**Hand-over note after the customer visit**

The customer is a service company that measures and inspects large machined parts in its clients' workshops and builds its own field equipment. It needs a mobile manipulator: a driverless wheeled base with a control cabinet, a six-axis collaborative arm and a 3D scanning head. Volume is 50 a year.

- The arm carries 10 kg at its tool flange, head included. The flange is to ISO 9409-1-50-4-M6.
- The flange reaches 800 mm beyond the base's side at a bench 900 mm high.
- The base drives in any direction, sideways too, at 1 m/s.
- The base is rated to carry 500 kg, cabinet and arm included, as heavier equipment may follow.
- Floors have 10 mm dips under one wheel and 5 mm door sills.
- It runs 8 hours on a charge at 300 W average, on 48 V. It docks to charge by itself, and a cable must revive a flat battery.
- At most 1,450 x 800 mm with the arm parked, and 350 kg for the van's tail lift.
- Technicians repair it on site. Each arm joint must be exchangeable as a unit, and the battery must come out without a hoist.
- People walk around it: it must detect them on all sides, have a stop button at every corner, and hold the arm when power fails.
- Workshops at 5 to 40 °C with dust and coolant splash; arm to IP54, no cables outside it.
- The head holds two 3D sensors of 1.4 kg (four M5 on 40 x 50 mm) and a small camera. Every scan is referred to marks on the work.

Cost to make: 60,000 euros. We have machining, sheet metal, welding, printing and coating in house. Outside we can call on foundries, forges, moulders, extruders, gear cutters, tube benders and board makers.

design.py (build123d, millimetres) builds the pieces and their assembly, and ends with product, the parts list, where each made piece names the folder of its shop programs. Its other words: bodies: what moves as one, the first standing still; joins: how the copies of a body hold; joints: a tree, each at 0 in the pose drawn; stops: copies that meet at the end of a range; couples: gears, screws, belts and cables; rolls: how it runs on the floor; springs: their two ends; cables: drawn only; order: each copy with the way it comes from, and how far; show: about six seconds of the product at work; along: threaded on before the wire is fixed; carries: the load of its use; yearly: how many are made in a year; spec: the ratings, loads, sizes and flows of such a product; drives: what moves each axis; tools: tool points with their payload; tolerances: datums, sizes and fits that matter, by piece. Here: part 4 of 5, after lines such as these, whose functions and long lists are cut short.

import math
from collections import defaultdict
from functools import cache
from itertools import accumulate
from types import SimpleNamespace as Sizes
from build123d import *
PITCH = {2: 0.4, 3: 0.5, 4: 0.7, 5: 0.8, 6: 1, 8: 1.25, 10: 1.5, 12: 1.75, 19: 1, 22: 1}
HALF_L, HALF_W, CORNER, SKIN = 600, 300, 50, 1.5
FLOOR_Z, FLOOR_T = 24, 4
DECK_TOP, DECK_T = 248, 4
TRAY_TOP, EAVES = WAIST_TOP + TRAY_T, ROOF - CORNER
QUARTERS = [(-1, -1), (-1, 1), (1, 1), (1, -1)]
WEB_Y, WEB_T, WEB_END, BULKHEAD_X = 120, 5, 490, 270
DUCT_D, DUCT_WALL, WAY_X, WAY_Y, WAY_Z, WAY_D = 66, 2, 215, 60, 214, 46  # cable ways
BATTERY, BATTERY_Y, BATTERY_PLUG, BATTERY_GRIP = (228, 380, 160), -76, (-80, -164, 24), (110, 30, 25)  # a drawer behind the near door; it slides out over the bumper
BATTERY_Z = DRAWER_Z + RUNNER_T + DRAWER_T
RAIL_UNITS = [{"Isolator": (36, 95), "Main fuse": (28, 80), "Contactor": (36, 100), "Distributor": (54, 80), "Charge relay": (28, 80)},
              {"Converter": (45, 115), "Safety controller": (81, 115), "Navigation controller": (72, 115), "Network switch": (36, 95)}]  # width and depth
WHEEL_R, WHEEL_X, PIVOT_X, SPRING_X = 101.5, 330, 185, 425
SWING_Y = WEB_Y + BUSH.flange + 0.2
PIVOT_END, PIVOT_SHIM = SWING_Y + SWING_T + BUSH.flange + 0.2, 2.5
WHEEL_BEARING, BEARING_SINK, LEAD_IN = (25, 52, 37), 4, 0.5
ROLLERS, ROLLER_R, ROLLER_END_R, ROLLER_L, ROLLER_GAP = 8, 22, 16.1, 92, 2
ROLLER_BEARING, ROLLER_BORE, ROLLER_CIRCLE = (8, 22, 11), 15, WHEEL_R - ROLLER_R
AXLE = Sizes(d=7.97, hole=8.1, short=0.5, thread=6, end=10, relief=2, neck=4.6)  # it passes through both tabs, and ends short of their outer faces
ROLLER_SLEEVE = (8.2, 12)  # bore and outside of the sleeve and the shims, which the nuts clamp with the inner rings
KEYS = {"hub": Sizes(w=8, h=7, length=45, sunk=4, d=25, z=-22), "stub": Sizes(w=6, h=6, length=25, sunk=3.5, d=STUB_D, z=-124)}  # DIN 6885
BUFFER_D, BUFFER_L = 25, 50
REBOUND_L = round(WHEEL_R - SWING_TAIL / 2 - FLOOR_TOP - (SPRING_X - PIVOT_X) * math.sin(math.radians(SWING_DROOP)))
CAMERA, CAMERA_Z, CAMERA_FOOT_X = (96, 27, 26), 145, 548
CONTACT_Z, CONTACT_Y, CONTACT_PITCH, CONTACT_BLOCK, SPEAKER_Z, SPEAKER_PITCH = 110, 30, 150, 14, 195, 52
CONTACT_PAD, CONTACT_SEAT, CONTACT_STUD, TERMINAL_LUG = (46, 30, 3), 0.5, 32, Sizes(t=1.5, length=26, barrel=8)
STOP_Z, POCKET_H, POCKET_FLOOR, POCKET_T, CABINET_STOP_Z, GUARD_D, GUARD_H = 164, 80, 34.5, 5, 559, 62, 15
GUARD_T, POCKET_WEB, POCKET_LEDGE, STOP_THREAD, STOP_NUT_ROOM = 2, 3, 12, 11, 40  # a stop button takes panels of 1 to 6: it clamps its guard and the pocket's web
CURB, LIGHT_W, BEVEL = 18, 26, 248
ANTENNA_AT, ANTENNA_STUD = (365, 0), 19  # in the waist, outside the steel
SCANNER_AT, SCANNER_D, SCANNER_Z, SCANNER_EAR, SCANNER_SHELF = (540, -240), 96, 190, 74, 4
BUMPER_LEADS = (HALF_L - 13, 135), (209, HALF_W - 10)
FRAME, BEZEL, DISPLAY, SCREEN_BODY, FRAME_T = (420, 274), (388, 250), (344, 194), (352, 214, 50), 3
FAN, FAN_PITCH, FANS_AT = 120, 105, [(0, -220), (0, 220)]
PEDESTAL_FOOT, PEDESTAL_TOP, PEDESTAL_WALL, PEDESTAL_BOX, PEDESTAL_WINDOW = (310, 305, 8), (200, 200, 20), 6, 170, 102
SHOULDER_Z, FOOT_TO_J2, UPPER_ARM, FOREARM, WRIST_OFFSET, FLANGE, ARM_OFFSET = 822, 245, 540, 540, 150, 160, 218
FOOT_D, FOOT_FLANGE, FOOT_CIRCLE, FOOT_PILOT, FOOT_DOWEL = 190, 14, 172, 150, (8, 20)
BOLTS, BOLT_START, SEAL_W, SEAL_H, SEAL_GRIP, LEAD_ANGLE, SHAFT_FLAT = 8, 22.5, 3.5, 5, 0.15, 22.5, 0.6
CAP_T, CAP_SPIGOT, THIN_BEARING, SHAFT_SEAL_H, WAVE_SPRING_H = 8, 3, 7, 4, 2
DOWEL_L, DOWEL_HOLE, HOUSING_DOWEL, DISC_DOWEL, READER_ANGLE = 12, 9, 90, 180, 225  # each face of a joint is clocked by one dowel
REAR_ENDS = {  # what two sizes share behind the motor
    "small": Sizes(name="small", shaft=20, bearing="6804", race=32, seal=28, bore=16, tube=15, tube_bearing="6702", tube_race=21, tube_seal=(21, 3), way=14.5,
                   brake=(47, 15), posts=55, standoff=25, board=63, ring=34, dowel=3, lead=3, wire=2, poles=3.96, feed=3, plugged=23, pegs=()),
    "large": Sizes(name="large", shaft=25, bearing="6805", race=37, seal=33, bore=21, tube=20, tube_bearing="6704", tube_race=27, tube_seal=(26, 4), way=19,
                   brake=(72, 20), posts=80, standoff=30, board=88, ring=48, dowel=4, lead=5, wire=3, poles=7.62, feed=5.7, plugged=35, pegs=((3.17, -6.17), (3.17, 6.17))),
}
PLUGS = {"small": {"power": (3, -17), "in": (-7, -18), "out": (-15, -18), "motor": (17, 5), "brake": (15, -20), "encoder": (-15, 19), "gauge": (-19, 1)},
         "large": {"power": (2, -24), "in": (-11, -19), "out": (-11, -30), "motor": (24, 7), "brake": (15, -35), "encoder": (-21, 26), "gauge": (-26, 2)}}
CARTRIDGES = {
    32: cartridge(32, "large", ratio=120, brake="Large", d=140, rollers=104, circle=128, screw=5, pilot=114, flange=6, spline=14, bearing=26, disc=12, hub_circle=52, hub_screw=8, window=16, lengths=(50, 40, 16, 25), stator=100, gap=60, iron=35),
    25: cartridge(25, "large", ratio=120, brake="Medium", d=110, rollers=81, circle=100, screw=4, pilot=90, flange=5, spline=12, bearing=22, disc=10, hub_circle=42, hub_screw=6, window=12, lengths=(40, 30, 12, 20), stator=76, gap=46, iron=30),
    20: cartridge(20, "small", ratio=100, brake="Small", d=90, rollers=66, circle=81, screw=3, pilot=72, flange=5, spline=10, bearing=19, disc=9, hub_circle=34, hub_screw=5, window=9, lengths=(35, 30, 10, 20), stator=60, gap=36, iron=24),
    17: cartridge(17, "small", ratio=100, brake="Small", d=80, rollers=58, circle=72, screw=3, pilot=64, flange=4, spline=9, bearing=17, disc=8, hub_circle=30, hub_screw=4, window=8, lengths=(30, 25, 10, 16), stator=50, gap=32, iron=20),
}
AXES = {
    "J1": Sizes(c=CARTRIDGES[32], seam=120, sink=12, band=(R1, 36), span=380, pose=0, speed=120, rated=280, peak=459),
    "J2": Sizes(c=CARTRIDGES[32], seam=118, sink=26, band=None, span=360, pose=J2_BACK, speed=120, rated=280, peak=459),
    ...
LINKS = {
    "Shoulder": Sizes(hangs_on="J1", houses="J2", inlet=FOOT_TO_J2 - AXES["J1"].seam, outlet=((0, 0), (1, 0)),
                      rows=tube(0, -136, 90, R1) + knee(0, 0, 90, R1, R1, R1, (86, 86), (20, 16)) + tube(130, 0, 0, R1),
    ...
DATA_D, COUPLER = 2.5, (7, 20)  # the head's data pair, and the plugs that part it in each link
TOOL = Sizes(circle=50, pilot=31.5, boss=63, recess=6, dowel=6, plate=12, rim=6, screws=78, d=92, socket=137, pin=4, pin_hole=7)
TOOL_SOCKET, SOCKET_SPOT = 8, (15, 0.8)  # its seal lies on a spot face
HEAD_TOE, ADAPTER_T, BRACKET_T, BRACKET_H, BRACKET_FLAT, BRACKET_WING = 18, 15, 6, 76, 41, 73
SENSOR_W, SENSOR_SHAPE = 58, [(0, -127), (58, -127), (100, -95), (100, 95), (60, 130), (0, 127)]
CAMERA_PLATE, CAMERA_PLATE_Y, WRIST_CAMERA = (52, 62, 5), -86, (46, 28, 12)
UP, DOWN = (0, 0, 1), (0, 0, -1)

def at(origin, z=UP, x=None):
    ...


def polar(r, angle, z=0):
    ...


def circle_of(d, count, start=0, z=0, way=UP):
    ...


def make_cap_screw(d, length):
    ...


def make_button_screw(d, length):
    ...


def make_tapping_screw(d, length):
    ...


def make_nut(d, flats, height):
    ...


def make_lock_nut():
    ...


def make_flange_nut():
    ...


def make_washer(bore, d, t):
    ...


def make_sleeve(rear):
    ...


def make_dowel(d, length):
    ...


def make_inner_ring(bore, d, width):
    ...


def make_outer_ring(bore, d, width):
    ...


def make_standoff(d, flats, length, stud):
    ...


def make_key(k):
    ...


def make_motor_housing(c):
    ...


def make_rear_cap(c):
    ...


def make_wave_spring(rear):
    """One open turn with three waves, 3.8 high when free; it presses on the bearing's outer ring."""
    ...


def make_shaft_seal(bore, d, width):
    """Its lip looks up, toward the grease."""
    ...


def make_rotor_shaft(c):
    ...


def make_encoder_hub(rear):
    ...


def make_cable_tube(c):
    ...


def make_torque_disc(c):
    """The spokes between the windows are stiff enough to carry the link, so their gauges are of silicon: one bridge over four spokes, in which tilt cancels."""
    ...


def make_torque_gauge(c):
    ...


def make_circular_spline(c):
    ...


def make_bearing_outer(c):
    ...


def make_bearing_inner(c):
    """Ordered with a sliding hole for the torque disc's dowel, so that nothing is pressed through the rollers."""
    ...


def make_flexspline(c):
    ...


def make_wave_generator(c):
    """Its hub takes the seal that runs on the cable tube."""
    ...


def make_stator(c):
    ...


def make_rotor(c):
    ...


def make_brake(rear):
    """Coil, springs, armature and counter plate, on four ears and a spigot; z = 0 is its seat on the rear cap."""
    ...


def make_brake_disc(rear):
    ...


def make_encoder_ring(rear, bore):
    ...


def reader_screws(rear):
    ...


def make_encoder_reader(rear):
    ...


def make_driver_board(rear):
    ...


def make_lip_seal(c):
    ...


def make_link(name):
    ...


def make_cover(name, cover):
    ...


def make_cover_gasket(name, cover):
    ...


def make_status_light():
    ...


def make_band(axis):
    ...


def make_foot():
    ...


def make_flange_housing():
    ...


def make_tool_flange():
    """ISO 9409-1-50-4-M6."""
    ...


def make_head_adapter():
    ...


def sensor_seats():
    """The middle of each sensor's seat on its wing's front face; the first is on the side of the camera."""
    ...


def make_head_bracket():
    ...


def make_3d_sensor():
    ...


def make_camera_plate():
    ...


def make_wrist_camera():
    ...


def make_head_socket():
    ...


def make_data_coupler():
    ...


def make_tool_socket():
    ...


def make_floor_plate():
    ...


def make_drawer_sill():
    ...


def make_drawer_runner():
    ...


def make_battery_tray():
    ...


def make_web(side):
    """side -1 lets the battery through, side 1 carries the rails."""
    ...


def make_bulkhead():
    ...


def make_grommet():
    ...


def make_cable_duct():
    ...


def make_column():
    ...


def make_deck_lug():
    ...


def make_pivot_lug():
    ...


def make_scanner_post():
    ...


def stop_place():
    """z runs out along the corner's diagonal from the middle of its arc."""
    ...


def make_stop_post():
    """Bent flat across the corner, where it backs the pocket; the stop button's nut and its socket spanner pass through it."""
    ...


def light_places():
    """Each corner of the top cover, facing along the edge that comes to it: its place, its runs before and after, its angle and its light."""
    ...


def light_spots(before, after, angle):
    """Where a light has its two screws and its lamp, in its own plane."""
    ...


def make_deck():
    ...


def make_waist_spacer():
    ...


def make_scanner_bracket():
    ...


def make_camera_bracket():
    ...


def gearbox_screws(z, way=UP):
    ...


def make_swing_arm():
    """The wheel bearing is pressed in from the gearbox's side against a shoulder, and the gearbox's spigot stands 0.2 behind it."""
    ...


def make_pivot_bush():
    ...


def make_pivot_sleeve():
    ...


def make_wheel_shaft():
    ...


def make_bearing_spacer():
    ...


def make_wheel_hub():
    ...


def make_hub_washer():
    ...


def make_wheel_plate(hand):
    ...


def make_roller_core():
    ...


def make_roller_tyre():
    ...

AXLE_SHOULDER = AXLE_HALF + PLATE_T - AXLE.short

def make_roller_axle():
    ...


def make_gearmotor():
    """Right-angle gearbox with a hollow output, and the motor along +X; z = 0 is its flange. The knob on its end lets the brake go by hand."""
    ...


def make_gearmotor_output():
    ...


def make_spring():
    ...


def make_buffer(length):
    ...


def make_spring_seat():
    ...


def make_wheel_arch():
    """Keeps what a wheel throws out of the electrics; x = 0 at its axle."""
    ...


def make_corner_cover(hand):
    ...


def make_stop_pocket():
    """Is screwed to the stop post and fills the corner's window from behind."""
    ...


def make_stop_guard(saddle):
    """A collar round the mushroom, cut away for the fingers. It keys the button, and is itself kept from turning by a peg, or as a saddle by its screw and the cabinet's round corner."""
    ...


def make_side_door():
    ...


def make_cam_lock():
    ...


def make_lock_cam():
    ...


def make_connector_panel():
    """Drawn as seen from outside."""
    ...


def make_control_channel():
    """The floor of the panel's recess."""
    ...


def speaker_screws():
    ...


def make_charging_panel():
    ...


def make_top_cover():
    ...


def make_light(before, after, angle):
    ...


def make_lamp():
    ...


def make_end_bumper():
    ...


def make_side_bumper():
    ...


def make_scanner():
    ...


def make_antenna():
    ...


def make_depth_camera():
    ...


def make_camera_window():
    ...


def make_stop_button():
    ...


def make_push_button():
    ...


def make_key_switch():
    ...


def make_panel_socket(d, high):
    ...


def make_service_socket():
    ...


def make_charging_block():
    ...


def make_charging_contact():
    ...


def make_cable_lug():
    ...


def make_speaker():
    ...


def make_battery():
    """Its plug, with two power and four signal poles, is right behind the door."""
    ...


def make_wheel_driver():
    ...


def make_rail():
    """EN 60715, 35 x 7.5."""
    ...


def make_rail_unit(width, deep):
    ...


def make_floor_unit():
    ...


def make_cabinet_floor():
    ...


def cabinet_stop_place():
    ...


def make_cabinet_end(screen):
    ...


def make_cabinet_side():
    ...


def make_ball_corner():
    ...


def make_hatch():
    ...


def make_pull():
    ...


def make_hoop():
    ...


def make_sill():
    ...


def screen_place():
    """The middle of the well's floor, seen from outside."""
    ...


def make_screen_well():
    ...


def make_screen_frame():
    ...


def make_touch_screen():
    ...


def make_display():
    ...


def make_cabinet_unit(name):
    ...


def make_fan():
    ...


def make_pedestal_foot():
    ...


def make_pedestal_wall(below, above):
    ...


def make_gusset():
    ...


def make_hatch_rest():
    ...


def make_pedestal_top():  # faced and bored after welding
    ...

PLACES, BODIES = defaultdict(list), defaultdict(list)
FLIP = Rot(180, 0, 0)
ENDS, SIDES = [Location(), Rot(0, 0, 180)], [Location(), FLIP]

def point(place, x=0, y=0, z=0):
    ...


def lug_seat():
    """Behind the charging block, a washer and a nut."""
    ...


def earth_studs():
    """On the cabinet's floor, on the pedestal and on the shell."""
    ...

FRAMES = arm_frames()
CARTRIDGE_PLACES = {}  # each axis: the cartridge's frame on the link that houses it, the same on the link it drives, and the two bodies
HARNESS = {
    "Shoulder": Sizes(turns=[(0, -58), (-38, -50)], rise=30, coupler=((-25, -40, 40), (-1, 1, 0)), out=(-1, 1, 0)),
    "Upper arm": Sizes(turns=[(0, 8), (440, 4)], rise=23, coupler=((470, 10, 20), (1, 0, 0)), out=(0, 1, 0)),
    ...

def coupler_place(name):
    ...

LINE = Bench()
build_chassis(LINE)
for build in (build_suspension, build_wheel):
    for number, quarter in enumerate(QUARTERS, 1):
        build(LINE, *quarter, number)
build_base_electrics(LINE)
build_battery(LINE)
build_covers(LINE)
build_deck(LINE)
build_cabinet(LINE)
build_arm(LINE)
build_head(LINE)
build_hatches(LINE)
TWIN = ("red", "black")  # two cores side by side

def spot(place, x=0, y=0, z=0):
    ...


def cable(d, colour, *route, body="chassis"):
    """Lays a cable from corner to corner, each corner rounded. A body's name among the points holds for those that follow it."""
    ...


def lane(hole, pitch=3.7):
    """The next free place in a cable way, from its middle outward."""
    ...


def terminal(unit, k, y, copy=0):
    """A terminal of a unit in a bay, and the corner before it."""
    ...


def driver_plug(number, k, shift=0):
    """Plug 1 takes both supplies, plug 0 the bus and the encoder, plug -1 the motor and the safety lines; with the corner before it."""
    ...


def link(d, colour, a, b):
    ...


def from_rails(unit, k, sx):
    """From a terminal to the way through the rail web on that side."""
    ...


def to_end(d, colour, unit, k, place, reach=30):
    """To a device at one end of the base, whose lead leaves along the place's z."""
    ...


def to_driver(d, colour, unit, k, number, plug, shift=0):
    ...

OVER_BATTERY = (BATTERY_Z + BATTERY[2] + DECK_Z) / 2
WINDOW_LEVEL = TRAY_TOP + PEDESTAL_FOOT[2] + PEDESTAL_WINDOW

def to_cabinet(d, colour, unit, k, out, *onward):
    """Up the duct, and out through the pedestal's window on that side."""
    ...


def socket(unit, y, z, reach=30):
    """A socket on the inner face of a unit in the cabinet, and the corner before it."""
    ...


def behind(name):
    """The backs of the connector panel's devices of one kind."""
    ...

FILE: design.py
def wire_supply():
    for colour, unit, k, y in (("red", "Fuse block", 0, -70), ("black", "Distributor", 9, -50)):
        to_cabinet(7, colour, unit, k, 1, *socket("Arm controller", y, 120, 40)[::-1])
    plug_x, plug_y, level = BATTERY_PLUG[0] - 18, BATTERY_Y + BATTERY_PLUG[1], BATTERY_Z + BATTERY[2] + BATTERY_PLUG[2] / 2
    for d, colour, unit, k, s in ((7, "red", "Isolator", 0, 12), (7, "black", "Distributor", 7, 0), (4, "purple", "Navigation controller", 15, -12)):
        route, x, z, _, _ = from_rails(unit, k, -1)
        cable(d, colour, *route, (x, plug_y + s, z), (plug_x - 35, plug_y + s, level), (plug_x, plug_y + s, level))
    for a, b in ((("Isolator", 7), ("Main fuse", 0)), (("Main fuse", 5), ("Contactor", 0)), (("Contactor", 7), ("Contactor", 0, 1)), (("Contactor", 7, 1), ("Distributor", 1)),
                 (("Main fuse", 3), ("Fuse block", 5)), (("Fuse block", 4), ("Charge relay", 0))):
        link(7, "red", a, b)
    link(4, "red", ("Fuse block", 3), ("Converter", 5))
    link(4, "black", ("Distributor", 6), ("Converter", 6))
    for number, k in enumerate((2, 3, 4, 5), 1):
        to_driver(7, "orange", "Distributor", k, number, 1)
    route, x, z, _, y = from_rails("Distributor", 0, 1)
    cable(7, "orange", *route, (x, -y, z), *terminal("Brake chopper", 2, y)[::-1])
    for colour, dock, hand, s in (("red", ("Charge relay", 3), ("Fuse block", 1), 1), ("black", ("Distributor", 8), ("Distributor", 10), -1)):
        to_end(6, colour, *dock, Pos(HALF_L + lug_seat() - TERMINAL_LUG.barrel / 2, s * CONTACT_Y, CONTACT_Z + TERMINAL_LUG.length))
        to_end(6, colour, *hand, Pos(0, 4 * s, 0) * behind("Charge socket")[0])
    for k, (unit, inlet) in enumerate((("Safety controller", 19), ("Navigation controller", 17), ("Network switch", 7))):
        link(4, "grey", ("Converter", k), (unit, inlet))
    to_cabinet(5, "grey", "Converter", 3, -1, *socket("Vision computer", 50, 120)[::-1])
    to_driver(4, "grey", "Converter", 4, 1, 1, 10)
    for stud_place in earth_studs():
        x, y, z = stud_place.position
        start = Vector(socket("Arm controller", min(y, 190 * y / earth_studs()[2].position.Y), 75)[0])
        over = max(start.Z, z + 45)
        cable(3.5, "yellow", start, (x, start.Y, start.Z), (x, start.Y, over), (x, y, over), (x, y, z + 4))


def wire_wheels():
    to_driver(4, "purple", "Navigation controller", 0, 1, 0, 10)
    for number, (sx, sy) in enumerate(QUARTERS, 1):
        for d, colour, plug, along in ((7, "orange", -1, 110), (5, "green", 0, 135)):
            o, (start, corner) = lane(("bulkhead", sx, sy), 9), driver_plug(number, plug)
            z, across = WAY_Z + o.Y, sy * WAY_Y + o.X
            inlet = Vector(sx * (WHEEL_X + along), sy * (SWING_Y - 52), WHEEL_R + 30)
            cable(d, colour, start, corner, (corner.X, corner.Y, z), (sx * (BULKHEAD_X - 35), across, z), (sx * WHEEL_X, across, z), f"swing arm {number}", (inlet.X, inlet.Y, z), inlet)
        if number < 4:
            for colour, plug in (("grey", 1), ("purple", 0), ("yellow", -1)):
                here, there = driver_plug(number, plug, -10), driver_plug(number + 1, plug, 10)
                over = [(p.X, p.Y, OVER_BATTERY + 5) for p in (here[1], there[1]) if here[1].X * there[1].X < 0]
                cable(4, colour, *here, *over, *there[::-1])


def wire_safety():
    inputs = iter(range(19))
    for copy in (0, 1):
        link(3, "yellow", ("Safety controller", next(inputs)), ("Contactor", 5, copy))
    to_cabinet(5, "yellow", "Safety controller", next(inputs), 1, *socket("Arm controller", 30, 120)[::-1])
    to_driver(4, "yellow", "Safety controller", next(inputs), 1, -1, 10)
    link(5, "blue", ("Safety controller", next(inputs)), ("Network switch", 2))
    to_end(3, "yellow", "Safety controller", next(inputs), Pos(0, 0, 6.5) * behind("Charge socket")[0])
    route, x, z, _, y = from_rails("Safety controller", next(inputs), 1)
    cable(3, "yellow", *route, (x, -y, z), *terminal("Brake chopper", 0, y)[::-1])
    for button in behind("Push button"):
        to_end(3, TWIN, "Safety controller", next(inputs), button)
    for s, end in zip((1, -1), ENDS):
        to_end(4, "yellow", "Safety controller", next(inputs), end * stop_place() * Pos(0, 0, POCKET_FLOOR - 36) * FLIP)
        to_end(5, "yellow", "Safety controller", next(inputs), end * at((*SCANNER_AT, SCANNER_Z), DOWN), 48)
        to_end(3, "yellow", "Safety controller", next(inputs), end * Pos(*BUMPER_LEADS[0], FLOOR_Z), 50)
        button = end * cabinet_stop_place()
        to_cabinet(4, "yellow", "Safety controller", next(inputs), s, (s * 180, -s * 240, CABINET_STOP_Z), (s * 460, -s * 240, CABINET_STOP_Z), spot(button, z=-70), spot(button, z=-36))
    x, y = BUMPER_LEADS[1]
    cable(3, "yellow", *terminal("Safety controller", next(inputs), y), (x, y, WAY_Z), (x, y, FLOOR_Z))
    route, way_x, z, _, _ = from_rails("Safety controller", next(inputs), -1)
    cable(3, "yellow", *route, (way_x, -y, z), (-x, -y, z - 40), (-x, -y, FLOOR_Z))


def wire_signals():
    ports = iter(range(1, 15))
    to_end(5, "blue", "Network switch", 0, *behind("Service socket"))
    for k, end in enumerate(ENDS, 4):
        to_end(4, "blue", "Network switch", k, end * at((SCANNER_AT[0] - 6, SCANNER_AT[1], SCANNER_Z), DOWN), 40)
    to_end(3, TWIN, "Converter", 7, *behind("Key switch"))
    to_end(3, "grey", "Navigation controller", next(ports), *behind("USB socket"))
    to_end(4, "black", "Navigation controller", next(ports), at((CAMERA[2] - HALF_L - 1, 0, CAMERA_Z), (1, 0, 0)))
    to_end(3, TWIN, "Navigation controller", next(ports), at((HALF_L - SKIN - 30, 0, SPEAKER_Z), (-1, 0, 0)))
    route, x, z, o, _ = from_rails("Navigation controller", next(ports), 1)
    cable(3, "black", *route, (x, WAY_Y - o.X, z), (ANTENNA_AT[0], WAY_Y - o.X, z), (*ANTENNA_AT, z), (*ANTENNA_AT, DECK_TOP + CURB - 10))
    link(3, "grey", ("Navigation controller", next(ports)), ("Charge relay", 5))
    link(5, "blue", ("Navigation controller", next(ports)), ("Network switch", 1))
    to_cabinet(5, "blue", "Network switch", 3, -1, *socket("Vision computer", 30, 120)[::-1])
    for place, before, after, angle, name in light_places():
        lamp = place * light_spots(before, after, angle)[2] * FLIP
        if name != "Side light":
            to_end(2.5, TWIN, "Navigation controller", next(ports), lamp, 17)
        elif lamp.position.Y > 0:
            cable(2.5, TWIN, *terminal("Navigation controller", next(ports), lamp.position.Y), spot(lamp, z=22), spot(lamp))
        else:
            route, x, z, _, y = from_rails("Navigation controller", next(ports), 1)
            cable(2.5, TWIN, *route, (x, -y, z), spot(lamp, z=22), spot(lamp))
    y, z = socket("Vision computer", 0, 150)[0][1:]
    cable(5, "blue", (socket("Vision computer", 0, 150)[0]), socket("Arm controller", y, 150)[0])
    back = screen_place() * Pos(100, 50, FRAME_T - SCREEN_BODY[2])
    cable(6, "black", *socket("Vision computer", 0, 165), (-175, y, spot(back).Z), spot(back, z=-50), spot(back))
    for k, (x, fan_y) in enumerate(FANS_AT):
        lead = (x - FAN / 2, fan_y, TRAY_TOP + 18)
        cable(3, TWIN, *socket("Vision computer", 30 * k - 30, 30), (-175, fan_y - 30 * k, TRAY_TOP + 44), (lead[0] - 30, *lead[1:]), lead)


def plug(axis, name, x=0, y=0, rise=0):
    c = AXES[axis].c
    u, v = PLUGS[c.rear.name][name]
    return spot(CARTRIDGE_PLACES[axis][0] * Pos(0, 0, c.board_z) * FLIP, u + x, v + y, 1.6 + rise)


def through_joint(axis, x, y, rise):
    """Down the cable tube. The cores are loose in it and tied only in the links, so some 300 of their length take up the twist."""
    c, (_, moving, on, moves) = AXES[axis].c, CARTRIDGE_PLACES[axis]
    return [on, spot(moving, x, y, c.board_z - 1.6 - rise), spot(moving, x, y, c.board_z), moves, spot(moving, x, y, c.stack)]


def through_link(name, x, y):
    turns, moving = HARNESS[name].turns, CARTRIDGE_PLACES[LINKS[name].hangs_on][1]
    shift = (FRAMES[name].inverse() * moving * Pos(x, y)).position
    return [spot(FRAMES[name], u + shift.X, v + shift.X * (k > 0), shift.Z) for k, (u, v) in enumerate(turns)]


def wire_joint(axis):
    c, (fixed, moving, on, moves) = AXES[axis].c, CARTRIDGE_PLACES[axis]
    rear, way = c.rear, fixed * Rot(0, 0, LEAD_ANGLE)
    d, notch, top = 0.7 * rear.wire, rear.board / 2 - 2.5, c.board_z - 1.6
    for k, colour in enumerate(("red", "white", "blue")):
        x, y, _ = polar(0.6 * d, 120 * k)
        cable(d, colour, spot(way, c.lead_r + x, y, c.back + 4), spot(way, c.lead_r + x, y, c.cap_back - 6), spot(way, notch + x, y, c.board_z + 6), spot(way, notch + x, y, top - 6 * d),
              plug(axis, "motor", rear.poles * (k - 1), 0, 6 * d), plug(axis, "motor", rear.poles * (k - 1)), body=on)
    y, z = rear.lead + 0.5, c.brake_back + 5
    cable(1.5, "yellow", spot(way, rear.brake[0] / 2 - 0.3, y, z), spot(way, notch, y, z), spot(way, notch, y, top - 9), plug(axis, "brake", rise=9), plug(axis, "brake"), body=on)
    r, z = (rear.ring + rear.posts) / 4 - 1.5, c.brake_back - 4  # round between the rings and the posts, to the board's notch
    cable(1.2, "grey", *(spot(fixed, *polar(r, angle, z)) for angle in range(READER_ANGLE + 30, 361, 21)), spot(way, notch, -y, z), spot(way, notch, -y, top - 13),
          plug(axis, "encoder", rise=13), plug(axis, "encoder"), body=on)
    lie, gauge = (-3.4, -2), moving * Rot(0, 0, BOLT_START - 90)
    cable(1.2, "white", plug(axis, "gauge"), plug(axis, "gauge", rise=9), *through_joint(axis, *lie, 9), spot(moving, *lie, c.stack + c.hub_screw + 5),
          spot(gauge, c.pilot / 2 - c.window, 0, c.stack + c.hub_screw + 5), spot(gauge, c.pilot / 2 - c.window, 0, c.stack + 2.8), body=on)


HOSTS = {link.hangs_on: name for name, link in LINKS.items()}
# Each joint's pair of power cores: their diameter, and their place in the cable tubes.
FEEDS = {"J1": (3, 0, 0), "J2": (3, 4.4, -4.6), "J3": (3, 6.3, 0.6), "J4": (1.8, 3.2, 5.6), "J5": (1.8, 2.9, 2.9), "J6": (1.8, 3.4, 0.6)}
CONTROL_D, TOOL_CABLE, HEAD_SUPPLY = 3.2, (3, 0, -3.4), (2, 3.4, -2)


def from_controller(target, x, y, pin, level):
    """From the arm controller through every joint before the target: the route, and how far behind the target's board it comes round."""
    route, rise = socket("Arm controller", pin, 96 + level), plug("J1", "power").Z - WINDOW_LEVEL - level
    for axis in [*AXES][:[*AXES].index(target)]:
        route, rise = route + through_joint(axis, x, y, rise) + through_link(HOSTS[axis], x, y), HARNESS[HOSTS[axis]].rise
    return route, rise


def wire_arm():
    for k, (axis, (d, x, y)) in enumerate(FEEDS.items()):
        wire_joint(axis)
        rear = AXES[axis].c.rear
        for colour, s in zip(TWIN, (-1, 1)):
            route, rise = from_controller(axis, s * x, y, s * rear.feed / 2, 5 * k)
            cable(d, colour, *route, plug(axis, "power", s * rear.feed / 2, rise=max(rise, rear.plugged)), plug(axis, "power", s * rear.feed / 2))
    route, rise = from_controller("J1", 0, 0, 0, -5)
    for axis in AXES:  # the control cable, from board to board
        cable(CONTROL_D, "green", *route, plug(axis, "in", rise=rise), plug(axis, "in"))
        if axis in HOSTS:
            back = min(rise, 7 * CONTROL_D)
            route = [CARTRIDGE_PLACES[axis][2], plug(axis, "out"), plug(axis, "out", rise=back), *through_joint(axis, 0, 0, back), *through_link(HOSTS[axis], 0, 0)]
            rise = HARNESS[HOSTS[axis]].rise
    flange_end, inside = FRAMES["Flange"], FLANGE - TOOL.recess - 12
    for (d, x, y), colour, level, end in ((TOOL_CABLE, "grey", -10, [(0, TOOL_CABLE[2], TOOL.socket), (0, TOOL.d / 2 - SOCKET_SPOT[1] - 15, TOOL.socket)]), (HEAD_SUPPLY, "black", -15, [(*HEAD_SUPPLY[1:], inside)])):
        route, rise = from_controller("J6", x, y, 0, level)
        cable(d, colour, *route, *through_joint("J6", x, y, rise), *(spot(flange_end, *p) for p in end))
    route, rise = [*socket("Vision computer", 50, 96), (-150, 0, WINDOW_LEVEL + 20), (-40, 0, WINDOW_LEVEL + 20)], 100
    for axis, name in HOSTS.items():  # the head's data pair, in one length for each joint
        coupler, lead = FRAMES[name] * coupler_place(name), COUPLER[1] / 2 + 5 * DATA_D
        cable(DATA_D, "blue", *route, *through_joint(axis, 0, 3.4, rise), through_link(name, 0, 3.4)[0], spot(coupler, z=-lead), spot(coupler))
        route, rise = [name.lower(), spot(coupler), spot(coupler, z=lead)], HARNESS[name].rise + 3
    cable(DATA_D, "blue", *route, *through_joint("J6", 0, 3.4, rise), spot(flange_end, 0, 3.4, inside))
    mount = FRAMES["Flange"] * Pos(0, 0, FLANGE + ADAPTER_T)
    near, far = (mount * seat for seat in sensor_seats())
    inner = math.copysign(SENSOR_W / 2, (near.inverse() * mount).position.X)
    cable(5, "black", spot(flange_end, z=FLANGE - TOOL.recess + 4), spot(mount, z=50), spot(near, inner, 0, 45), body="flange housing")
    cable(3.5, "blue", spot(near, inner, 20, 70), spot(mount, z=72) + (spot(near, 0, 20) - spot(near)), spot(far, -inner, 20, 70), body="flange housing")
    side, y, z = math.copysign(WRIST_CAMERA[0] / 2, inner), CAMERA_PLATE_Y - 12, -CAMERA_PLATE[2] - WRIST_CAMERA[2] / 2
    cable(2.5, "black", *(spot(near, *p) for p in ((inner, y, 15), (1.4 * inner, y, 15), (1.4 * inner, y, z), (side, y, z))), body="flange housing")


for wire in (wire_supply, wire_wheels, wire_safety, wire_signals, wire_arm):
    wire()


def copies(piece, part):
    return [place * part for place in PLACES[piece]]


if __name__ == "__main__":
    assembly = Compound(children=[
        *copies("Floor plate", make_floor_plate()),  # Floor plate
        *copies("Drawer web", make_web(-1)),  # Drawer web
        *copies("Rail web", make_web(1)),  # Rail web
        *copies("Bulkhead", make_bulkhead()),  # Bulkhead
        *copies("Drawer sill", make_drawer_sill()),  # Drawer sill
        *copies("Drawer runner", make_drawer_runner()),  # Drawer runner
        *copies("Column", make_column()),  # Column
        *copies("Deck lug", make_deck_lug()),  # Deck lug
        *copies("Pivot lug", make_pivot_lug()),  # Pivot lug
        *copies("Stop post", make_stop_post()),  # Stop post
        *copies("Scanner post", make_scanner_post()),  # Scanner post
        *copies("Swing arm", make_swing_arm()),  # Swing arm
        *copies("Pivot bush", make_pivot_bush()),  # Pivot bush
        *copies("Pivot sleeve", make_pivot_sleeve()),  # Pivot sleeve
        *copies("Bearing 25x52x37 inner", make_inner_ring(*WHEEL_BEARING)),  # Bearing 25x52x37 inner
        *copies("Bearing 25x52x37 outer", make_outer_ring(*WHEEL_BEARING)),  # Bearing 25x52x37 outer
        *copies("Rubber buffer", make_buffer(BUFFER_L)),  # Rubber buffer
        *copies("Rebound stop, thread lock", make_buffer(REBOUND_L)),  # Rebound stop, thread lock
        *copies("Pivot shim", make_washer(13, 24, PIVOT_SHIM)),  # Pivot shim
        *copies("Screw M12x90", make_cap_screw(12, 90)),  # Screw M12x90
        *copies("Lock nut M12", make_lock_nut()),  # Lock nut M12
        *copies("Wheel shaft", make_wheel_shaft()),  # Wheel shaft
        *copies("Gearbox key", make_key(KEYS["stub"])),  # Gearbox key
        *copies("Outer bearing spacer", make_bearing_spacer()),  # Outer bearing spacer
        *copies("Hub key", make_key(KEYS["hub"])),  # Hub key
        *copies("Spring", make_spring()),  # Spring
        *copies("Gearmotor", make_gearmotor()),  # Gearmotor
        *copies("Gearmotor output", make_gearmotor_output()),  # Gearmotor output
        *copies("Screw M6x50, thread lock", make_cap_screw(6, 50)),  # Screw M6x50, thread lock
        *copies("Wheel hub", make_wheel_hub()),  # Wheel hub
        *copies("Right mecanum plate", make_wheel_plate(1)),  # Right mecanum plate
        *copies("Button screw M6x16, thread lock", make_button_screw(6, 16)),  # Button screw M6x16, thread lock
        *copies("Roller core", make_roller_core()),  # Roller core
        *copies("Roller tyre", make_roller_tyre()),  # Roller tyre
        *copies("Bearing 8x22x11 inner", make_inner_ring(*ROLLER_BEARING)),  # Bearing 8x22x11 inner
        *copies("Bearing 8x22x11 outer", make_outer_ring(*ROLLER_BEARING)),  # Bearing 8x22x11 outer
        *copies("Roller axle", make_roller_axle()),  # Roller axle
        *copies("Roller sleeve", make_washer(*ROLLER_SLEEVE, ROLLER_L - 2 * ROLLER_BEARING[2])),  # Roller sleeve
        *copies("Roller shim", make_washer(*ROLLER_SLEEVE, ROLLER_GAP)),  # Roller shim
        *copies("Flange nut M6", make_flange_nut()),  # Flange nut M6
        *copies("Hub washer", make_hub_washer()),  # Hub washer
        *copies("Screw M10x25, thread lock", make_cap_screw(10, 25)),  # Screw M10x25, thread lock
        *copies("Wheel arch", make_wheel_arch()),  # Wheel arch
        *copies("Left mecanum plate", make_wheel_plate(-1)),  # Left mecanum plate
        *copies("Grommet", make_grommet()),  # Grommet

        *copies("Large sleeve", make_sleeve(REAR_ENDS["large"])),  # Large sleeve
        *copies("Wheel driver", make_wheel_driver()),  # Wheel driver
        *copies("Button screw M4x8", make_button_screw(4, 8)),  # Button screw M4x8
        *copies("DIN rail", make_rail()),  # DIN rail
        *copies("Button screw M4x6", make_button_screw(4, 6)),  # Button screw M4x6
        *copies("Isolator", make_rail_unit(*RAIL_UNITS[0]["Isolator"])),  # Isolator
        *copies("Main fuse", make_rail_unit(*RAIL_UNITS[0]["Main fuse"])),  # Main fuse
        *copies("Contactor", make_rail_unit(*RAIL_UNITS[0]["Contactor"])),  # Contactor
        *copies("Distributor", make_rail_unit(*RAIL_UNITS[0]["Distributor"])),  # Distributor
        *copies("Charge relay", make_rail_unit(*RAIL_UNITS[0]["Charge relay"])),  # Charge relay
        *copies("Fuse block", make_floor_unit()),  # Fuse block
        *copies("Brake chopper", make_floor_unit()),  # Brake chopper
        *copies("Converter", make_rail_unit(*RAIL_UNITS[1]["Converter"])),  # Converter
        *copies("Safety controller", make_rail_unit(*RAIL_UNITS[1]["Safety controller"])),  # Safety controller
        *copies("Navigation controller", make_rail_unit(*RAIL_UNITS[1]["Navigation controller"])),  # Navigation controller
        *copies("Network switch", make_rail_unit(*RAIL_UNITS[1]["Network switch"])),  # Network switch
        *copies("Camera bracket", make_camera_bracket()),  # Camera bracket
        *copies("Depth camera", make_depth_camera()),  # Depth camera
        *copies("Camera window", make_camera_window()),  # Camera window
        *copies("Screw M3x8, thread lock", make_cap_screw(3, 8)),  # Screw M3x8, thread lock
        *copies("Stop corner cover", make_corner_cover(1)),  # Stop corner cover
        *copies("Stop pocket", make_stop_pocket()),  # Stop pocket
        *copies("Stop guard", make_stop_guard(False)),  # Stop guard
        *copies("Stop button", make_stop_button()),  # Stop button
        *copies("Panel nut", make_nut(22, 28, 4)),  # Panel nut
        *copies("Scanner corner cover", make_corner_cover(-1)),  # Scanner corner cover
        *copies("Connector panel", make_connector_panel()),  # Connector panel
        *copies("Control channel", make_control_channel()),  # Control channel
        *copies("Charge socket", make_panel_socket(40, 12)),  # Charge socket
        *copies("Service socket", make_service_socket()),  # Service socket
        *copies("USB socket", make_panel_socket(26, 5)),  # USB socket
        *copies("Push button", make_push_button()),  # Push button
        *copies("Key switch", make_key_switch()),  # Key switch
        *copies("Charging panel", make_charging_panel()),  # Charging panel
        *copies("Charging block", make_charging_block()),  # Charging block
        *copies("Charging contact", make_charging_contact()),  # Charging contact
        *copies("Nut M6", make_nut(6, 10, 5.2)),  # Nut M6
        *copies("Washer M6", make_washer(6.4, 18, 1.6)),  # Washer M6
        *copies("Cable lug", make_cable_lug()),  # Cable lug
        *copies("Speaker", make_speaker()),  # Speaker
        *copies("Side door", make_side_door()),  # Side door
        *copies("Cam lock", make_cam_lock()),  # Cam lock
        *copies("Lock ring", make_nut(19, 22, 3)),  # Lock ring
        *copies("Lock cam", make_lock_cam()),  # Lock cam
        *copies("Cam washer", make_washer(4.3, 12, 1)),  # Cam washer
        *copies("End bumper", make_end_bumper()),  # End bumper
        *copies("Button screw M4x8, thread lock", make_button_screw(4, 8)),  # Button screw M4x8, thread lock
        *copies("Side bumper", make_side_bumper()),  # Side bumper
        *copies("Button screw M4x10, thread lock", make_button_screw(4, 10)),  # Button screw M4x10, thread lock
        *copies("Deck", make_deck()),  # Deck
        *copies("Spring seat", make_spring_seat()),  # Spring seat
        *copies("Button screw M8x20, thread lock", make_button_screw(8, 20)),  # Button screw M8x20, thread lock
        *copies("Button screw M8x25, thread lock", make_button_screw(8, 25)),  # Button screw M8x25, thread lock
        *copies("Scanner bracket", make_scanner_bracket()),  # Scanner bracket
        *copies("Laser scanner", make_scanner()),  # Laser scanner
        *copies("Screw M5x10, thread lock", make_cap_screw(5, 10)),  # Screw M5x10, thread lock
        *copies("Screw M4x8, thread lock", make_cap_screw(4, 8)),  # Screw M4x8, thread lock
        *copies("Small sleeve", make_sleeve(REAR_ENDS["small"])),  # Small sleeve
        *copies("Lamp", make_lamp()),  # Lamp
        *copies("Corner light", make_light(*light_places()[0][1:4])),  # Corner light
        *copies("Tapping screw 2.9x13", make_tapping_screw(2.9, 13)),  # Tapping screw 2.9x13
        *copies("Side light", make_light(*light_places()[1][1:4])),  # Side light
        *copies("End light", make_light(*light_places()[2][1:4])),  # End light
        *copies("Cover standoff", make_standoff(4, 7, CURB - SKIN, 4)),  # Cover standoff
        *copies("Top cover", make_top_cover()),  # Top cover
        *copies("Antenna", make_antenna()),  # Antenna
        *copies("Cable duct", make_cable_duct()),  # Cable duct
        *copies("Waist spacer", make_waist_spacer()),  # Waist spacer
        *copies("Cabinet floor", make_cabinet_floor()),  # Cabinet floor
        *copies("Pedestal foot", make_pedestal_foot()),  # Pedestal foot
        *copies("Pedestal side", make_pedestal_wall(PEDESTAL_FOOT[0] - 30, PEDESTAL_TOP[0] - 14)),  # Pedestal side
        *copies("Pedestal rib", make_pedestal_wall(*[PEDESTAL_BOX - 2 * PEDESTAL_WALL] * 2)),  # Pedestal rib
        *copies("Pedestal top", make_pedestal_top()),  # Pedestal top
        *copies("Gusset", make_gusset()),  # Gusset
        *copies("Hatch rest", make_hatch_rest()),  # Hatch rest
        *copies("Dowel 8x20", make_dowel(*FOOT_DOWEL)),  # Dowel 8x20
        *copies("Screw M10x90, thread lock", make_cap_screw(10, 90)),  # Screw M10x90, thread lock
        *copies("Screw M10x80, thread lock", make_cap_screw(10, 80)),  # Screw M10x80, thread lock
        *copies("Arm controller", make_cabinet_unit("Arm controller")),  # Arm controller
        *copies("Screw M5x12, thread lock", make_cap_screw(5, 12)),  # Screw M5x12, thread lock
        *copies("Vision computer", make_cabinet_unit("Vision computer")),  # Vision computer
        *copies("Fan", make_fan()),  # Fan
        *copies("Screw M4x35", make_cap_screw(4, 35)),  # Screw M4x35
        *copies("Rear cabinet end", make_cabinet_end(False)),  # Rear cabinet end
        *copies("Cabinet side", make_cabinet_side()),  # Cabinet side
        *copies("Front cabinet end", make_cabinet_end(True)),  # Front cabinet end
        *copies("Ball corner", make_ball_corner()),  # Ball corner
        *copies("Hoop", make_hoop()),  # Hoop
        *copies("Sill", make_sill()),  # Sill
        *copies("Screen well", make_screen_well()),  # Screen well
        *copies("Screen frame", make_screen_frame()),  # Screen frame
        *copies("Button screw M3x6", make_button_screw(3, 6)),  # Button screw M3x6
        *copies("Touch screen", make_touch_screen()),  # Touch screen
        *copies("Display", make_display()),  # Display
        *copies("Nut M4", make_nut(4, 7, 3.2)),  # Nut M4
        *copies("Saddle guard", make_stop_guard(True)),  # Saddle guard
        *copies("Earth stud", make_standoff(4, 8, 12, 6)),  # Earth stud
        *copies("Foot", make_foot()),  # Foot
        *copies("Screw M8x30, thread lock", make_cap_screw(8, 30)),  # Screw M8x30, thread lock
        *copies("Motor housing 32", make_motor_housing(CARTRIDGES[32])),  # Motor housing 32
        *copies("Stator 32", make_stator(CARTRIDGES[32])),  # Stator 32
        *copies("Bearing 6805 inner", make_inner_ring(25, 37, 7)),  # Bearing 6805 inner
        *copies("Bearing 6805 outer", make_outer_ring(25, 37, 7)),  # Bearing 6805 outer
        *copies("Rotor shaft 32", make_rotor_shaft(CARTRIDGES[32])),  # Rotor shaft 32
        *copies("Rotor 32", make_rotor(CARTRIDGES[32])),  # Rotor 32
        *copies("Rear cap 32", make_rear_cap(CARTRIDGES[32])),  # Rear cap 32
        *copies("Large brake", make_brake(REAR_ENDS["large"])),  # Large brake
        *copies("Large brake disc", make_brake_disc(REAR_ENDS["large"])),  # Large brake disc
        *copies("Large standoff", make_standoff(3, 5.5, 30, 8)),  # Large standoff
        *copies("Large wave spring", make_wave_spring(REAR_ENDS["large"])),  # Large wave spring
        *copies("Large shaft seal", make_shaft_seal(REAR_ENDS["large"].shaft, REAR_ENDS["large"].seal, SHAFT_SEAL_H)),  # Large shaft seal
        *copies("Large tube seal", make_shaft_seal(REAR_ENDS["large"].tube, *REAR_ENDS["large"].tube_seal)),  # Large tube seal
        *copies("Large encoder hub", make_encoder_hub(REAR_ENDS["large"])),  # Large encoder hub
        *copies("Bearing 6704 inner", make_inner_ring(REAR_ENDS["large"].tube, REAR_ENDS["large"].tube_race, 4)),  # Bearing 6704 inner
        *copies("Bearing 6704 outer", make_outer_ring(REAR_ENDS["large"].tube, REAR_ENDS["large"].tube_race, 4)),  # Bearing 6704 outer
        *copies("Large motor encoder ring", make_encoder_ring(REAR_ENDS["large"], REAR_ENDS["large"].tube_race + 3)),  # Large motor encoder ring
        *copies("Circular spline 32", make_circular_spline(CARTRIDGES[32])),  # Circular spline 32
        *copies("Output bearing outer 32", make_bearing_outer(CARTRIDGES[32])),  # Output bearing outer 32
        *copies("Output bearing inner 32", make_bearing_inner(CARTRIDGES[32])),  # Output bearing inner 32
        *copies("Flexspline 32", make_flexspline(CARTRIDGES[32])),  # Flexspline 32
        *copies("Wave generator 32", make_wave_generator(CARTRIDGES[32])),  # Wave generator 32
        *copies("Screw M5x40, thread lock", make_cap_screw(5, 40)),  # Screw M5x40, thread lock
        *copies("Cable tube 32", make_cable_tube(CARTRIDGES[32])),  # Cable tube 32
        *copies("Large output encoder ring", make_encoder_ring(REAR_ENDS["large"], REAR_ENDS["large"].tube)),  # Large output encoder ring
        *copies("Large encoder reader", make_encoder_reader(REAR_ENDS["large"])),  # Large encoder reader
        *copies("Screw M2x10, thread lock", make_cap_screw(2, 10)),  # Screw M2x10, thread lock
        *copies("Large driver board", make_driver_board(REAR_ENDS["large"])),  # Large driver board
        *copies("Dowel 4x12", make_dowel(4, DOWEL_L)),  # Dowel 4x12
        *copies("Screw M5x50, thread lock", make_cap_screw(5, 50)),  # Screw M5x50, thread lock
        *copies("J1 ring", make_band("J1")),  # J1 ring
        *copies("Shoulder", make_link("Shoulder")),  # Shoulder
        *copies("Torque disc 32", make_torque_disc(CARTRIDGES[32])),  # Torque disc 32
        *copies("Torque gauge 32", make_torque_gauge(CARTRIDGES[32])),  # Torque gauge 32
        *copies("Screw M5x16, thread lock", make_cap_screw(5, 16)),  # Screw M5x16, thread lock
        *copies("Lip seal 32", make_lip_seal(CARTRIDGES[32])),  # Lip seal 32
        *copies("Screw M8x25, thread lock", make_cap_screw(8, 25)),  # Screw M8x25, thread lock
        *copies("Upper arm", make_link("Upper arm")),  # Upper arm
        *copies("Motor housing 25", make_motor_housing(CARTRIDGES[25])),  # Motor housing 25
        *copies("Stator 25", make_stator(CARTRIDGES[25])),  # Stator 25
        *copies("Rotor shaft 25", make_rotor_shaft(CARTRIDGES[25])),  # Rotor shaft 25
        *copies("Rotor 25", make_rotor(CARTRIDGES[25])),  # Rotor 25
        *copies("Rear cap 25", make_rear_cap(CARTRIDGES[25])),  # Rear cap 25
        *copies("Medium brake", make_brake(REAR_ENDS["large"])),  # Medium brake
        *copies("Medium brake disc", make_brake_disc(REAR_ENDS["large"])),  # Medium brake disc
        *copies("Circular spline 25", make_circular_spline(CARTRIDGES[25])),  # Circular spline 25
        *copies("Output bearing outer 25", make_bearing_outer(CARTRIDGES[25])),  # Output bearing outer 25
        *copies("Output bearing inner 25", make_bearing_inner(CARTRIDGES[25])),  # Output bearing inner 25
        *copies("Flexspline 25", make_flexspline(CARTRIDGES[25])),  # Flexspline 25
        *copies("Wave generator 25", make_wave_generator(CARTRIDGES[25])),  # Wave generator 25
        *copies("Screw M4x30, thread lock", make_cap_screw(4, 30)),  # Screw M4x30, thread lock
        *copies("Cable tube 25", make_cable_tube(CARTRIDGES[25])),  # Cable tube 25
        *copies("Screw M4x40, thread lock", make_cap_screw(4, 40)),  # Screw M4x40, thread lock
        *copies("Elbow", make_link("Elbow")),  # Elbow
        *copies("Torque disc 25", make_torque_disc(CARTRIDGES[25])),  # Torque disc 25
        *copies("Torque gauge 25", make_torque_gauge(CARTRIDGES[25])),  # Torque gauge 25
        *copies("Screw M4x12, thread lock", make_cap_screw(4, 12)),  # Screw M4x12, thread lock
        *copies("Lip seal 25", make_lip_seal(CARTRIDGES[25])),  # Lip seal 25
        *copies("Screw M6x20, thread lock", make_cap_screw(6, 20)),  # Screw M6x20, thread lock
        *copies("Motor housing 20", make_motor_housing(CARTRIDGES[20])),  # Motor housing 20
        *copies("Stator 20", make_stator(CARTRIDGES[20])),  # Stator 20
        *copies("Bearing 6804 inner", make_inner_ring(20, 32, 7)),  # Bearing 6804 inner
        *copies("Bearing 6804 outer", make_outer_ring(20, 32, 7)),  # Bearing 6804 outer
        *copies("Rotor shaft 20", make_rotor_shaft(CARTRIDGES[20])),  # Rotor shaft 20
        *copies("Rotor 20", make_rotor(CARTRIDGES[20])),  # Rotor 20
        *copies("Rear cap 20", make_rear_cap(CARTRIDGES[20])),  # Rear cap 20
        *copies("Small brake", make_brake(REAR_ENDS["small"])),  # Small brake
        *copies("Small brake disc", make_brake_disc(REAR_ENDS["small"])),  # Small brake disc
        *copies("Small standoff", make_standoff(3, 5.5, 25, 8)),  # Small standoff
        *copies("Small wave spring", make_wave_spring(REAR_ENDS["small"])),  # Small wave spring
        *copies("Small shaft seal", make_shaft_seal(REAR_ENDS["small"].shaft, REAR_ENDS["small"].seal, SHAFT_SEAL_H)),  # Small shaft seal
        *copies("Small tube seal", make_shaft_seal(REAR_ENDS["small"].tube, *REAR_ENDS["small"].tube_seal)),  # Small tube seal
        *copies("Small encoder hub", make_encoder_hub(REAR_ENDS["small"])),  # Small encoder hub
        *copies("Bearing 6702 inner", make_inner_ring(REAR_ENDS["small"].tube, REAR_ENDS["small"].tube_race, 4)),  # Bearing 6702 inner
        *copies("Bearing 6702 outer", make_outer_ring(REAR_ENDS["small"].tube, REAR_ENDS["small"].tube_race, 4)),  # Bearing 6702 outer
        *copies("Small motor encoder ring", make_encoder_ring(REAR_ENDS["small"], REAR_ENDS["small"].tube_race + 3)),  # Small motor encoder ring
        *copies("Circular spline 20", make_circular_spline(CARTRIDGES[20])),  # Circular spline 20
        *copies("Output bearing outer 20", make_bearing_outer(CARTRIDGES[20])),  # Output bearing outer 20
        *copies("Output bearing inner 20", make_bearing_inner(CARTRIDGES[20])),  # Output bearing inner 20
        *copies("Flexspline 20", make_flexspline(CARTRIDGES[20])),  # Flexspline 20
        *copies("Wave generator 20", make_wave_generator(CARTRIDGES[20])),  # Wave generator 20
        *copies("Screw M3x30, thread lock", make_cap_screw(3, 30)),  # Screw M3x30, thread lock
        *copies("Cable tube 20", make_cable_tube(CARTRIDGES[20])),  # Cable tube 20
        *copies("Small output encoder ring", make_encoder_ring(REAR_ENDS["small"], REAR_ENDS["small"].tube)),  # Small output encoder ring
        *copies("Small encoder reader", make_encoder_reader(REAR_ENDS["small"])),  # Small encoder reader
        *copies("Small driver board", make_driver_board(REAR_ENDS["small"])),  # Small driver board
        *copies("Dowel 3x12", make_dowel(3, DOWEL_L)),  # Dowel 3x12
        *copies("Screw M3x35, thread lock", make_cap_screw(3, 35)),  # Screw M3x35, thread lock
        *copies("J4 ring", make_band("J4")),  # J4 ring
        *copies("Forearm", make_link("Forearm")),  # Forearm
        *copies("Torque disc 20", make_torque_disc(CARTRIDGES[20])),  # Torque disc 20
        *copies("Torque gauge 20", make_torque_gauge(CARTRIDGES[20])),  # Torque gauge 20
        *copies("Screw M3x10, thread lock", make_cap_screw(3, 10)),  # Screw M3x10, thread lock
        *copies("Lip seal 20", make_lip_seal(CARTRIDGES[20])),  # Lip seal 20
        *copies("Screw M5x20, thread lock", make_cap_screw(5, 20)),  # Screw M5x20, thread lock
        *copies("Motor housing 17", make_motor_housing(CARTRIDGES[17])),  # Motor housing 17
        *copies("Stator 17", make_stator(CARTRIDGES[17])),  # Stator 17
        *copies("Rotor shaft 17", make_rotor_shaft(CARTRIDGES[17])),  # Rotor shaft 17
        *copies("Rotor 17", make_rotor(CARTRIDGES[17])),  # Rotor 17
        *copies("Rear cap 17", make_rear_cap(CARTRIDGES[17])),  # Rear cap 17
        *copies("Circular spline 17", make_circular_spline(CARTRIDGES[17])),  # Circular spline 17
        *copies("Output bearing outer 17", make_bearing_outer(CARTRIDGES[17])),  # Output bearing outer 17
        *copies("Output bearing inner 17", make_bearing_inner(CARTRIDGES[17])),  # Output bearing inner 17
        *copies("Flexspline 17", make_flexspline(CARTRIDGES[17])),  # Flexspline 17
        *copies("Wave generator 17", make_wave_generator(CARTRIDGES[17])),  # Wave generator 17
        *copies("Screw M3x25, thread lock", make_cap_screw(3, 25)),  # Screw M3x25, thread lock
        *copies("Cable tube 17", make_cable_tube(CARTRIDGES[17])),  # Cable tube 17
        *copies("Wrist", make_link("Wrist")),  # Wrist
        *copies("Torque disc 17", make_torque_disc(CARTRIDGES[17])),  # Torque disc 17
        *copies("Torque gauge 17", make_torque_gauge(CARTRIDGES[17])),  # Torque gauge 17
        *copies("Lip seal 17", make_lip_seal(CARTRIDGES[17])),  # Lip seal 17
        *copies("Screw M4x16, thread lock", make_cap_screw(4, 16)),  # Screw M4x16, thread lock
        *copies("J6 ring", make_band("J6")),  # J6 ring
        *copies("Flange housing", make_flange_housing()),  # Flange housing
        *copies("Data coupler", make_data_coupler()),  # Data coupler
        *copies("Shoulder gasket", make_cover_gasket("Shoulder", "Shoulder")),  # Shoulder gasket
        *copies("Shoulder cover", make_cover("Shoulder", "Shoulder")),  # Shoulder cover
        *copies("Screw M4x10, thread lock", make_cap_screw(4, 10)),  # Screw M4x10, thread lock
        *copies("Status light", make_status_light()),  # Status light
        *copies("Lower arm gasket", make_cover_gasket("Upper arm", "Lower arm")),  # Lower arm gasket
        *copies("Lower arm cover", make_cover("Upper arm", "Lower arm")),  # Lower arm cover
        *copies("Upper arm gasket", make_cover_gasket("Upper arm", "Upper arm")),  # Upper arm gasket
        *copies("Upper arm cover", make_cover("Upper arm", "Upper arm")),  # Upper arm cover
        *copies("Elbow gasket", make_cover_gasket("Elbow", "Elbow")),  # Elbow gasket
        *copies("Elbow cover", make_cover("Elbow", "Elbow")),  # Elbow cover
        *copies("Forearm gasket", make_cover_gasket("Forearm", "Forearm")),  # Forearm gasket
        *copies("Forearm cover", make_cover("Forearm", "Forearm")),  # Forearm cover
        *copies("Wrist gasket", make_cover_gasket("Wrist", "Wrist")),  # Wrist gasket
        *copies("Wrist cover", make_cover("Wrist", "Wrist")),  # Wrist cover
        *copies("Tool socket", make_tool_socket()),  # Tool socket
        *copies("Tool flange", make_tool_flange()),  # Tool flange
        *copies("Head socket, thread lock", make_head_socket()),  # Head socket, thread lock
        *copies("Dowel 6x28", make_dowel(6, 28)),  # Dowel 6x28
        *copies("Head adapter", make_head_adapter()),  # Head adapter
        *copies("Head bracket", make_head_bracket()),  # Head bracket
        *copies("3D sensor", make_3d_sensor()),  # 3D sensor
        *copies("Camera plate", make_camera_plate()),  # Camera plate
        *copies("Wrist camera", make_wrist_camera()),  # Wrist camera
        *copies("Screw M3x16, thread lock", make_cap_screw(3, 16)),  # Screw M3x16, thread lock
        *copies("Screw M6x30, thread lock", make_cap_screw(6, 30)),  # Screw M6x30, thread lock
        *copies("Hatch", make_hatch()),  # Hatch
        *copies("Pull", make_pull()),  # Pull
        *copies("Battery tray", make_battery_tray()),  # Battery tray
        *copies("Battery", make_battery()),  # Battery
        *copies("Button screw M6x12, thread lock", make_button_screw(6, 12)),  # Button screw M6x12, thread lock
    ])

# ================================================================ The product
WHITE, BLACK, FRAME_GREY, YELLOW, GREEN, LIGHT_GREEN = "#f4f4f4 paint", "#1c1c1e paint", "dark grey paint", "#f0e010 paint", "#18dc30 paint", "#66ff70 plastic"


def made(folder, material, finish, **more):
    return {"folder": folder, "material": material, "finish": finish, **more}


def bought(name, finish=None, grams=None, **more):
    return {key: value for key, value in {"bought": name, "finish": finish, "grams": grams, **more}.items() if value}


def tapped(places, d, depth):
    return [{"male": False, "d": d, "pitch": PITCH[d], "from": point(p), "to": point(p, z=-depth)} for p in places]


def stud(d, length, points=((0, 0),), pitch=None):
    return [{"male": True, "d": d, "pitch": pitch or PITCH[d], "from": [*p, 0], "to": [*p, -length]} for p in points]


def axle_threads():
    return [{"male": True, "d": AXLE.thread, "pitch": PITCH[AXLE.thread], "from": point(side, z=AXLE_SHOULDER + AXLE.end), "to": point(side, z=AXLE_SHOULDER + AXLE.relief)} for side in SIDES]


def hub_threads(c):
    return tapped(circle_of(c.hub_circle, BOLTS, BOLT_START, c.output), c.hub_screw, c.output - c.hub_z)


def brake_threads(rear):
    return tapped([at((*p, -rear.brake[1]), DOWN) for p in reader_screws(rear)], 2, 6)


product = {
    "name": "Mobile manipulator: mecanum-wheeled mobile robot with a six-axis collaborative robot arm",
    "yearly": 50,
    # The A356 castings are treated to T6, and the foam is closed-cell EPDM
    "pieces": {
        "Floor plate": made("floor_plate", "mild steel S235", FRAME_GREY),
        "Drawer web": made("drawer_web", "mild steel S235", FRAME_GREY),
        "Rail web": made("rail_web", "mild steel S235", FRAME_GREY),
        "Bulkhead": made("bulkhead", "mild steel S235", FRAME_GREY),
        "Drawer sill": made("drawer_sill", "mild steel S235", FRAME_GREY),
        "Drawer runner": made("drawer_runner", "mild steel S235", FRAME_GREY),
        "Column": made("column", "mild steel S235", FRAME_GREY),
        "Deck lug": made("deck_lug", "mild steel S235", FRAME_GREY),
        "Pivot lug": made("pivot_lug", "mild steel S235", FRAME_GREY),
        "Stop post": made("stop_post", "mild steel S235", FRAME_GREY),
        "Scanner post": made("scanner_post", "mild steel S235", FRAME_GREY),
        "Swing arm": made("swing_arm", "aluminium 6061-T6", "aluminium"),
        "Pivot bush": bought("flanged solid tin bronze bush 20 x 26 x 20 with graphite plugs, static rating 45 MPa", "bronze", 48, material="phosphor bronze"),
        "Pivot sleeve": made("pivot_sleeve", "stainless steel 303", "stainless steel"),
        "Bearing 25x52x37 inner": bought("sealed double-row angular contact wheel bearing 25 x 52 x 37, static rating 23 kN", "steel", 130),
        "Bearing 25x52x37 outer": bought("sealed double-row angular contact wheel bearing 25 x 52 x 37, static rating 23 kN", "steel", 190),
        "Rubber buffer": bought("polyurethane rubber buffer 25 x 50, 90 Shore A, with M8 stud", "black rubber", 35, material="TPU", threads=stud(8, 14)),
        "Rebound stop, thread lock": bought("rubber buffer 25 x 45 with M8 stud", "black rubber", 32, material="rubber NR", threads=stud(8, 14)),
        "Pivot shim": bought("ISO7089 M12"),
        "Screw M12x90": bought("ISO4762 M12x90", "blackened steel"),
        "Lock nut M12": bought("ISO7040 M12"),
        "Wheel shaft": made("wheel_shaft", "alloy steel 42CrMo4", "blackened steel"),
        "Gearbox key": bought("parallel key DIN 6885 A 6 x 6 x 25", "steel", 7),
        "Outer bearing spacer": made("outer_bearing_spacer", "free-cutting steel 11SMnPb30", "zinc steel"),
        "Hub key": bought("parallel key DIN 6885 A 8 x 7 x 45", "steel", 19),
        "Spring": made("spring", "spring steel", "blue paint"),
        "Gearmotor": bought("right-angle planetary servo gearmotor 48 V 400 W, 20:1, 23.2 N m, with safety encoder and brake with hand release", BLACK, 3500, threads=tapped(gearbox_screws(0), 6, 13)),
        "Gearmotor output": bought("right-angle planetary servo gearmotor 48 V 400 W, 20:1, 23.2 N m, with safety encoder and brake with hand release", "steel", 205),
        "Screw M6x50, thread lock": bought("ISO4762 M6x50", "blackened steel"),
        "Wheel hub": made("wheel_hub", "aluminium 6061-T6", "aluminium"),
        "Right mecanum plate": made("right_mecanum_plate", "structural steel S355", "zinc steel"),
        "Button screw M6x16, thread lock": bought("ISO7380 M6x16"),
        "Roller core": made("roller_core", "aluminium 6061-T6", "aluminium"),
        "Roller tyre": made("roller_tyre", "TPU", "#c8641e plastic"),
        "Bearing 8x22x11 inner": bought("sealed double-row angular contact ball bearing 30/8-2RS, 8 x 22 x 11, static rating 2.65 kN", "steel", 7),
        "Bearing 8x22x11 outer": bought("sealed double-row angular contact ball bearing 30/8-2RS, 8 x 22 x 11, static rating 2.65 kN", "steel", 13),
        "Roller axle": made("roller_axle", "alloy steel 42CrMo4", "blackened steel", threads=axle_threads()),
        "Roller sleeve": bought("precision spacer sleeve 8.2 x 12 x 70", "steel", 33),
        "Roller shim": bought("spacer ring 8.2 x 12 x 2", "steel", 1),
        "Flange nut M6": bought("all-metal flange lock nut DIN 6927 M6", "zinc steel", 4, threads=tapped([Pos(0, 0, 7.3)], 6, 7.3)),
        "Hub washer": made("hub_washer", "steel C45", "zinc steel"),
        "Screw M10x25, thread lock": bought("ISO4762 M10x25", "blackened steel"),
        "Wheel arch": made("wheel_arch", "aluminium 5052-H32", "aluminium"),
        "Left mecanum plate": made("left_mecanum_plate", "structural steel S355", "zinc steel"),
        "Grommet": bought("open grommet for a 46 mm hole", "black rubber", 5, material="rubber EPDM"),
        "Large sleeve": bought("silicone sleeve 5.5 x 6.5 x 11", "grey rubber", 0.1, material="silicone"),
        "Wheel driver": bought("servo driver 48 V 15 A, 30 A peak, with 24 V logic supply, safe torque off, safe speed and safe brake output", BLACK, 600),
        "Button screw M4x8": bought("ISO7380 M4x8"),
        "DIN rail": bought("top-hat rail EN 60715 35 x 7.5", "zinc steel", 85),
        "Button screw M4x6": bought("ISO7380 M4x6"),
        "Isolator": bought("battery isolator switch 60 V 200 A", "grey plastic", 400),
        "Main fuse": bought("fuse holder with 125 A DC fuse", "grey plastic", 180),
        "Contactor": bought("DC safety contactor 48 V 150 A with precharge, coil 24 V", "grey plastic", 600),
        "Distributor": bought("distribution block 48 V 150 A with four 25 A fuses and one of 15 A, and the 0 V bar", "grey plastic", 350),
        "Charge relay": bought("charging relay 48 V 40 A, coil 24 V", "grey plastic", 200),
        "Fuse block": bought("fuse block 58 V with fuses of 80, 40, 30 and 10 A", "grey plastic", 200),
        "Brake chopper": bought("braking chopper 48 V, on at 59 V, with its resistor for 1 kJ a stop and a thermal break contact", "aluminium", 350),
        "Converter": bought("DC/DC converter 48 V to 24 V 240 W", "grey plastic", 650),
        "Safety controller": bought("two-channel safety controller 24 V, with delayed outputs and speed monitor", "yellow plastic", 450),
        "Navigation controller": bought("navigation computer 24 V 20 W with inertial sensor and WLAN", "grey plastic", 800),
        "Network switch": bought("Ethernet switch 24 V, 8 ports", "grey plastic", 300),
        "Camera bracket": made("camera_bracket", "aluminium 5052-H32", "aluminium"),
        "Depth camera": bought("3D depth camera, USB 5 V 3 W", "aluminium", 70, threads=tapped([at((x, 0, 0), DOWN) for x in (-22.5, 22.5)], 3, 6)),
        "Camera window": bought("3D depth camera, USB 5 V 3 W", "black plastic", 5),
        "Screw M3x8, thread lock": bought("ISO4762 M3x8", "blackened steel"),
        "Stop corner cover": made("stop_corner_cover", "steel DC01", WHITE),
        "Stop pocket": made("stop_pocket", "PA12", WHITE),
        "Stop guard": made("stop_guard", "PA12", YELLOW),
        "Stop button": bought("emergency stop button 22 mm, keyed, for panels of 1 to 6 mm, two break contacts, 24 V 3 A", "#e02020 plastic", 45, threads=stud(22, STOP_THREAD)),
        "Panel nut": bought("panel nut M22 x 1", "black plastic", 3, threads=tapped([Pos(0, 0, 4)], 22, 4)),
        "Scanner corner cover": made("scanner_corner_cover", "steel DC01", WHITE),
        "Connector panel": made("connector_panel", "steel DC01", BLACK),
        "Control channel": made("control_channel", "steel DC01", BLACK),
        "Charge socket": bought("finger-safe charging socket 48 V 30 A, with two pilot contacts that its plug opens", "black plastic", 45, threads=stud(22, 16)),
        "Service socket": bought("RJ45 panel socket 22 mm", "aluminium", 25, threads=stud(22, 16)),
        "USB socket": bought("USB panel socket 22 mm", "black plastic", 20, threads=stud(22, 16)),
        "Push button": bought("lit push button 22 mm, 24 V 3 A", "#2a7fd0 plastic", 25, threads=stud(22, 16)),
        "Key switch": bought("rotary power switch 22 mm, 24 V 3 A", "dark grey plastic", 40, threads=stud(22, 16)),
        "Charging panel": made("charging_panel", "steel DC01", BLACK),
        "Charging block": bought("insulating block for two docking contacts", "black plastic", 180, threads=tapped([Pos(s * CONTACT_PITCH / 2, 0, -SKIN) for s in (-1, 1)], 4, 9)),
        "Charging contact": bought("docking contact 48 V 40 A with M6 stud", "copper", 44, material="copper", threads=stud(6, CONTACT_STUD)),
        "Nut M6": bought("ISO4032 M6"),
        "Washer M6": bought("large washer ISO 7093 M6", "zinc steel", 3),
        "Cable lug": bought("tinned ring lug 10 mm2 for M6", "zinc steel", 6, material="copper"),
        "Speaker": bought("loudspeaker 8 ohm 5 W", "black plastic", 90, threads=tapped([Pos(x, z - SPEAKER_Z) for x, z in speaker_screws()], 4, 8)),
        "Side door": made("side_door", "steel DC01", WHITE),
        "Cam lock": bought("cam lock 19 mm", "chrome", 30, threads=stud(19, 12) + tapped([at((0, 0, -14), DOWN)], 4, 9)),
        "Lock ring": bought("lock nut M19 x 1", "zinc steel", 3, threads=tapped([Pos(0, 0, 3)], 19, 3)),
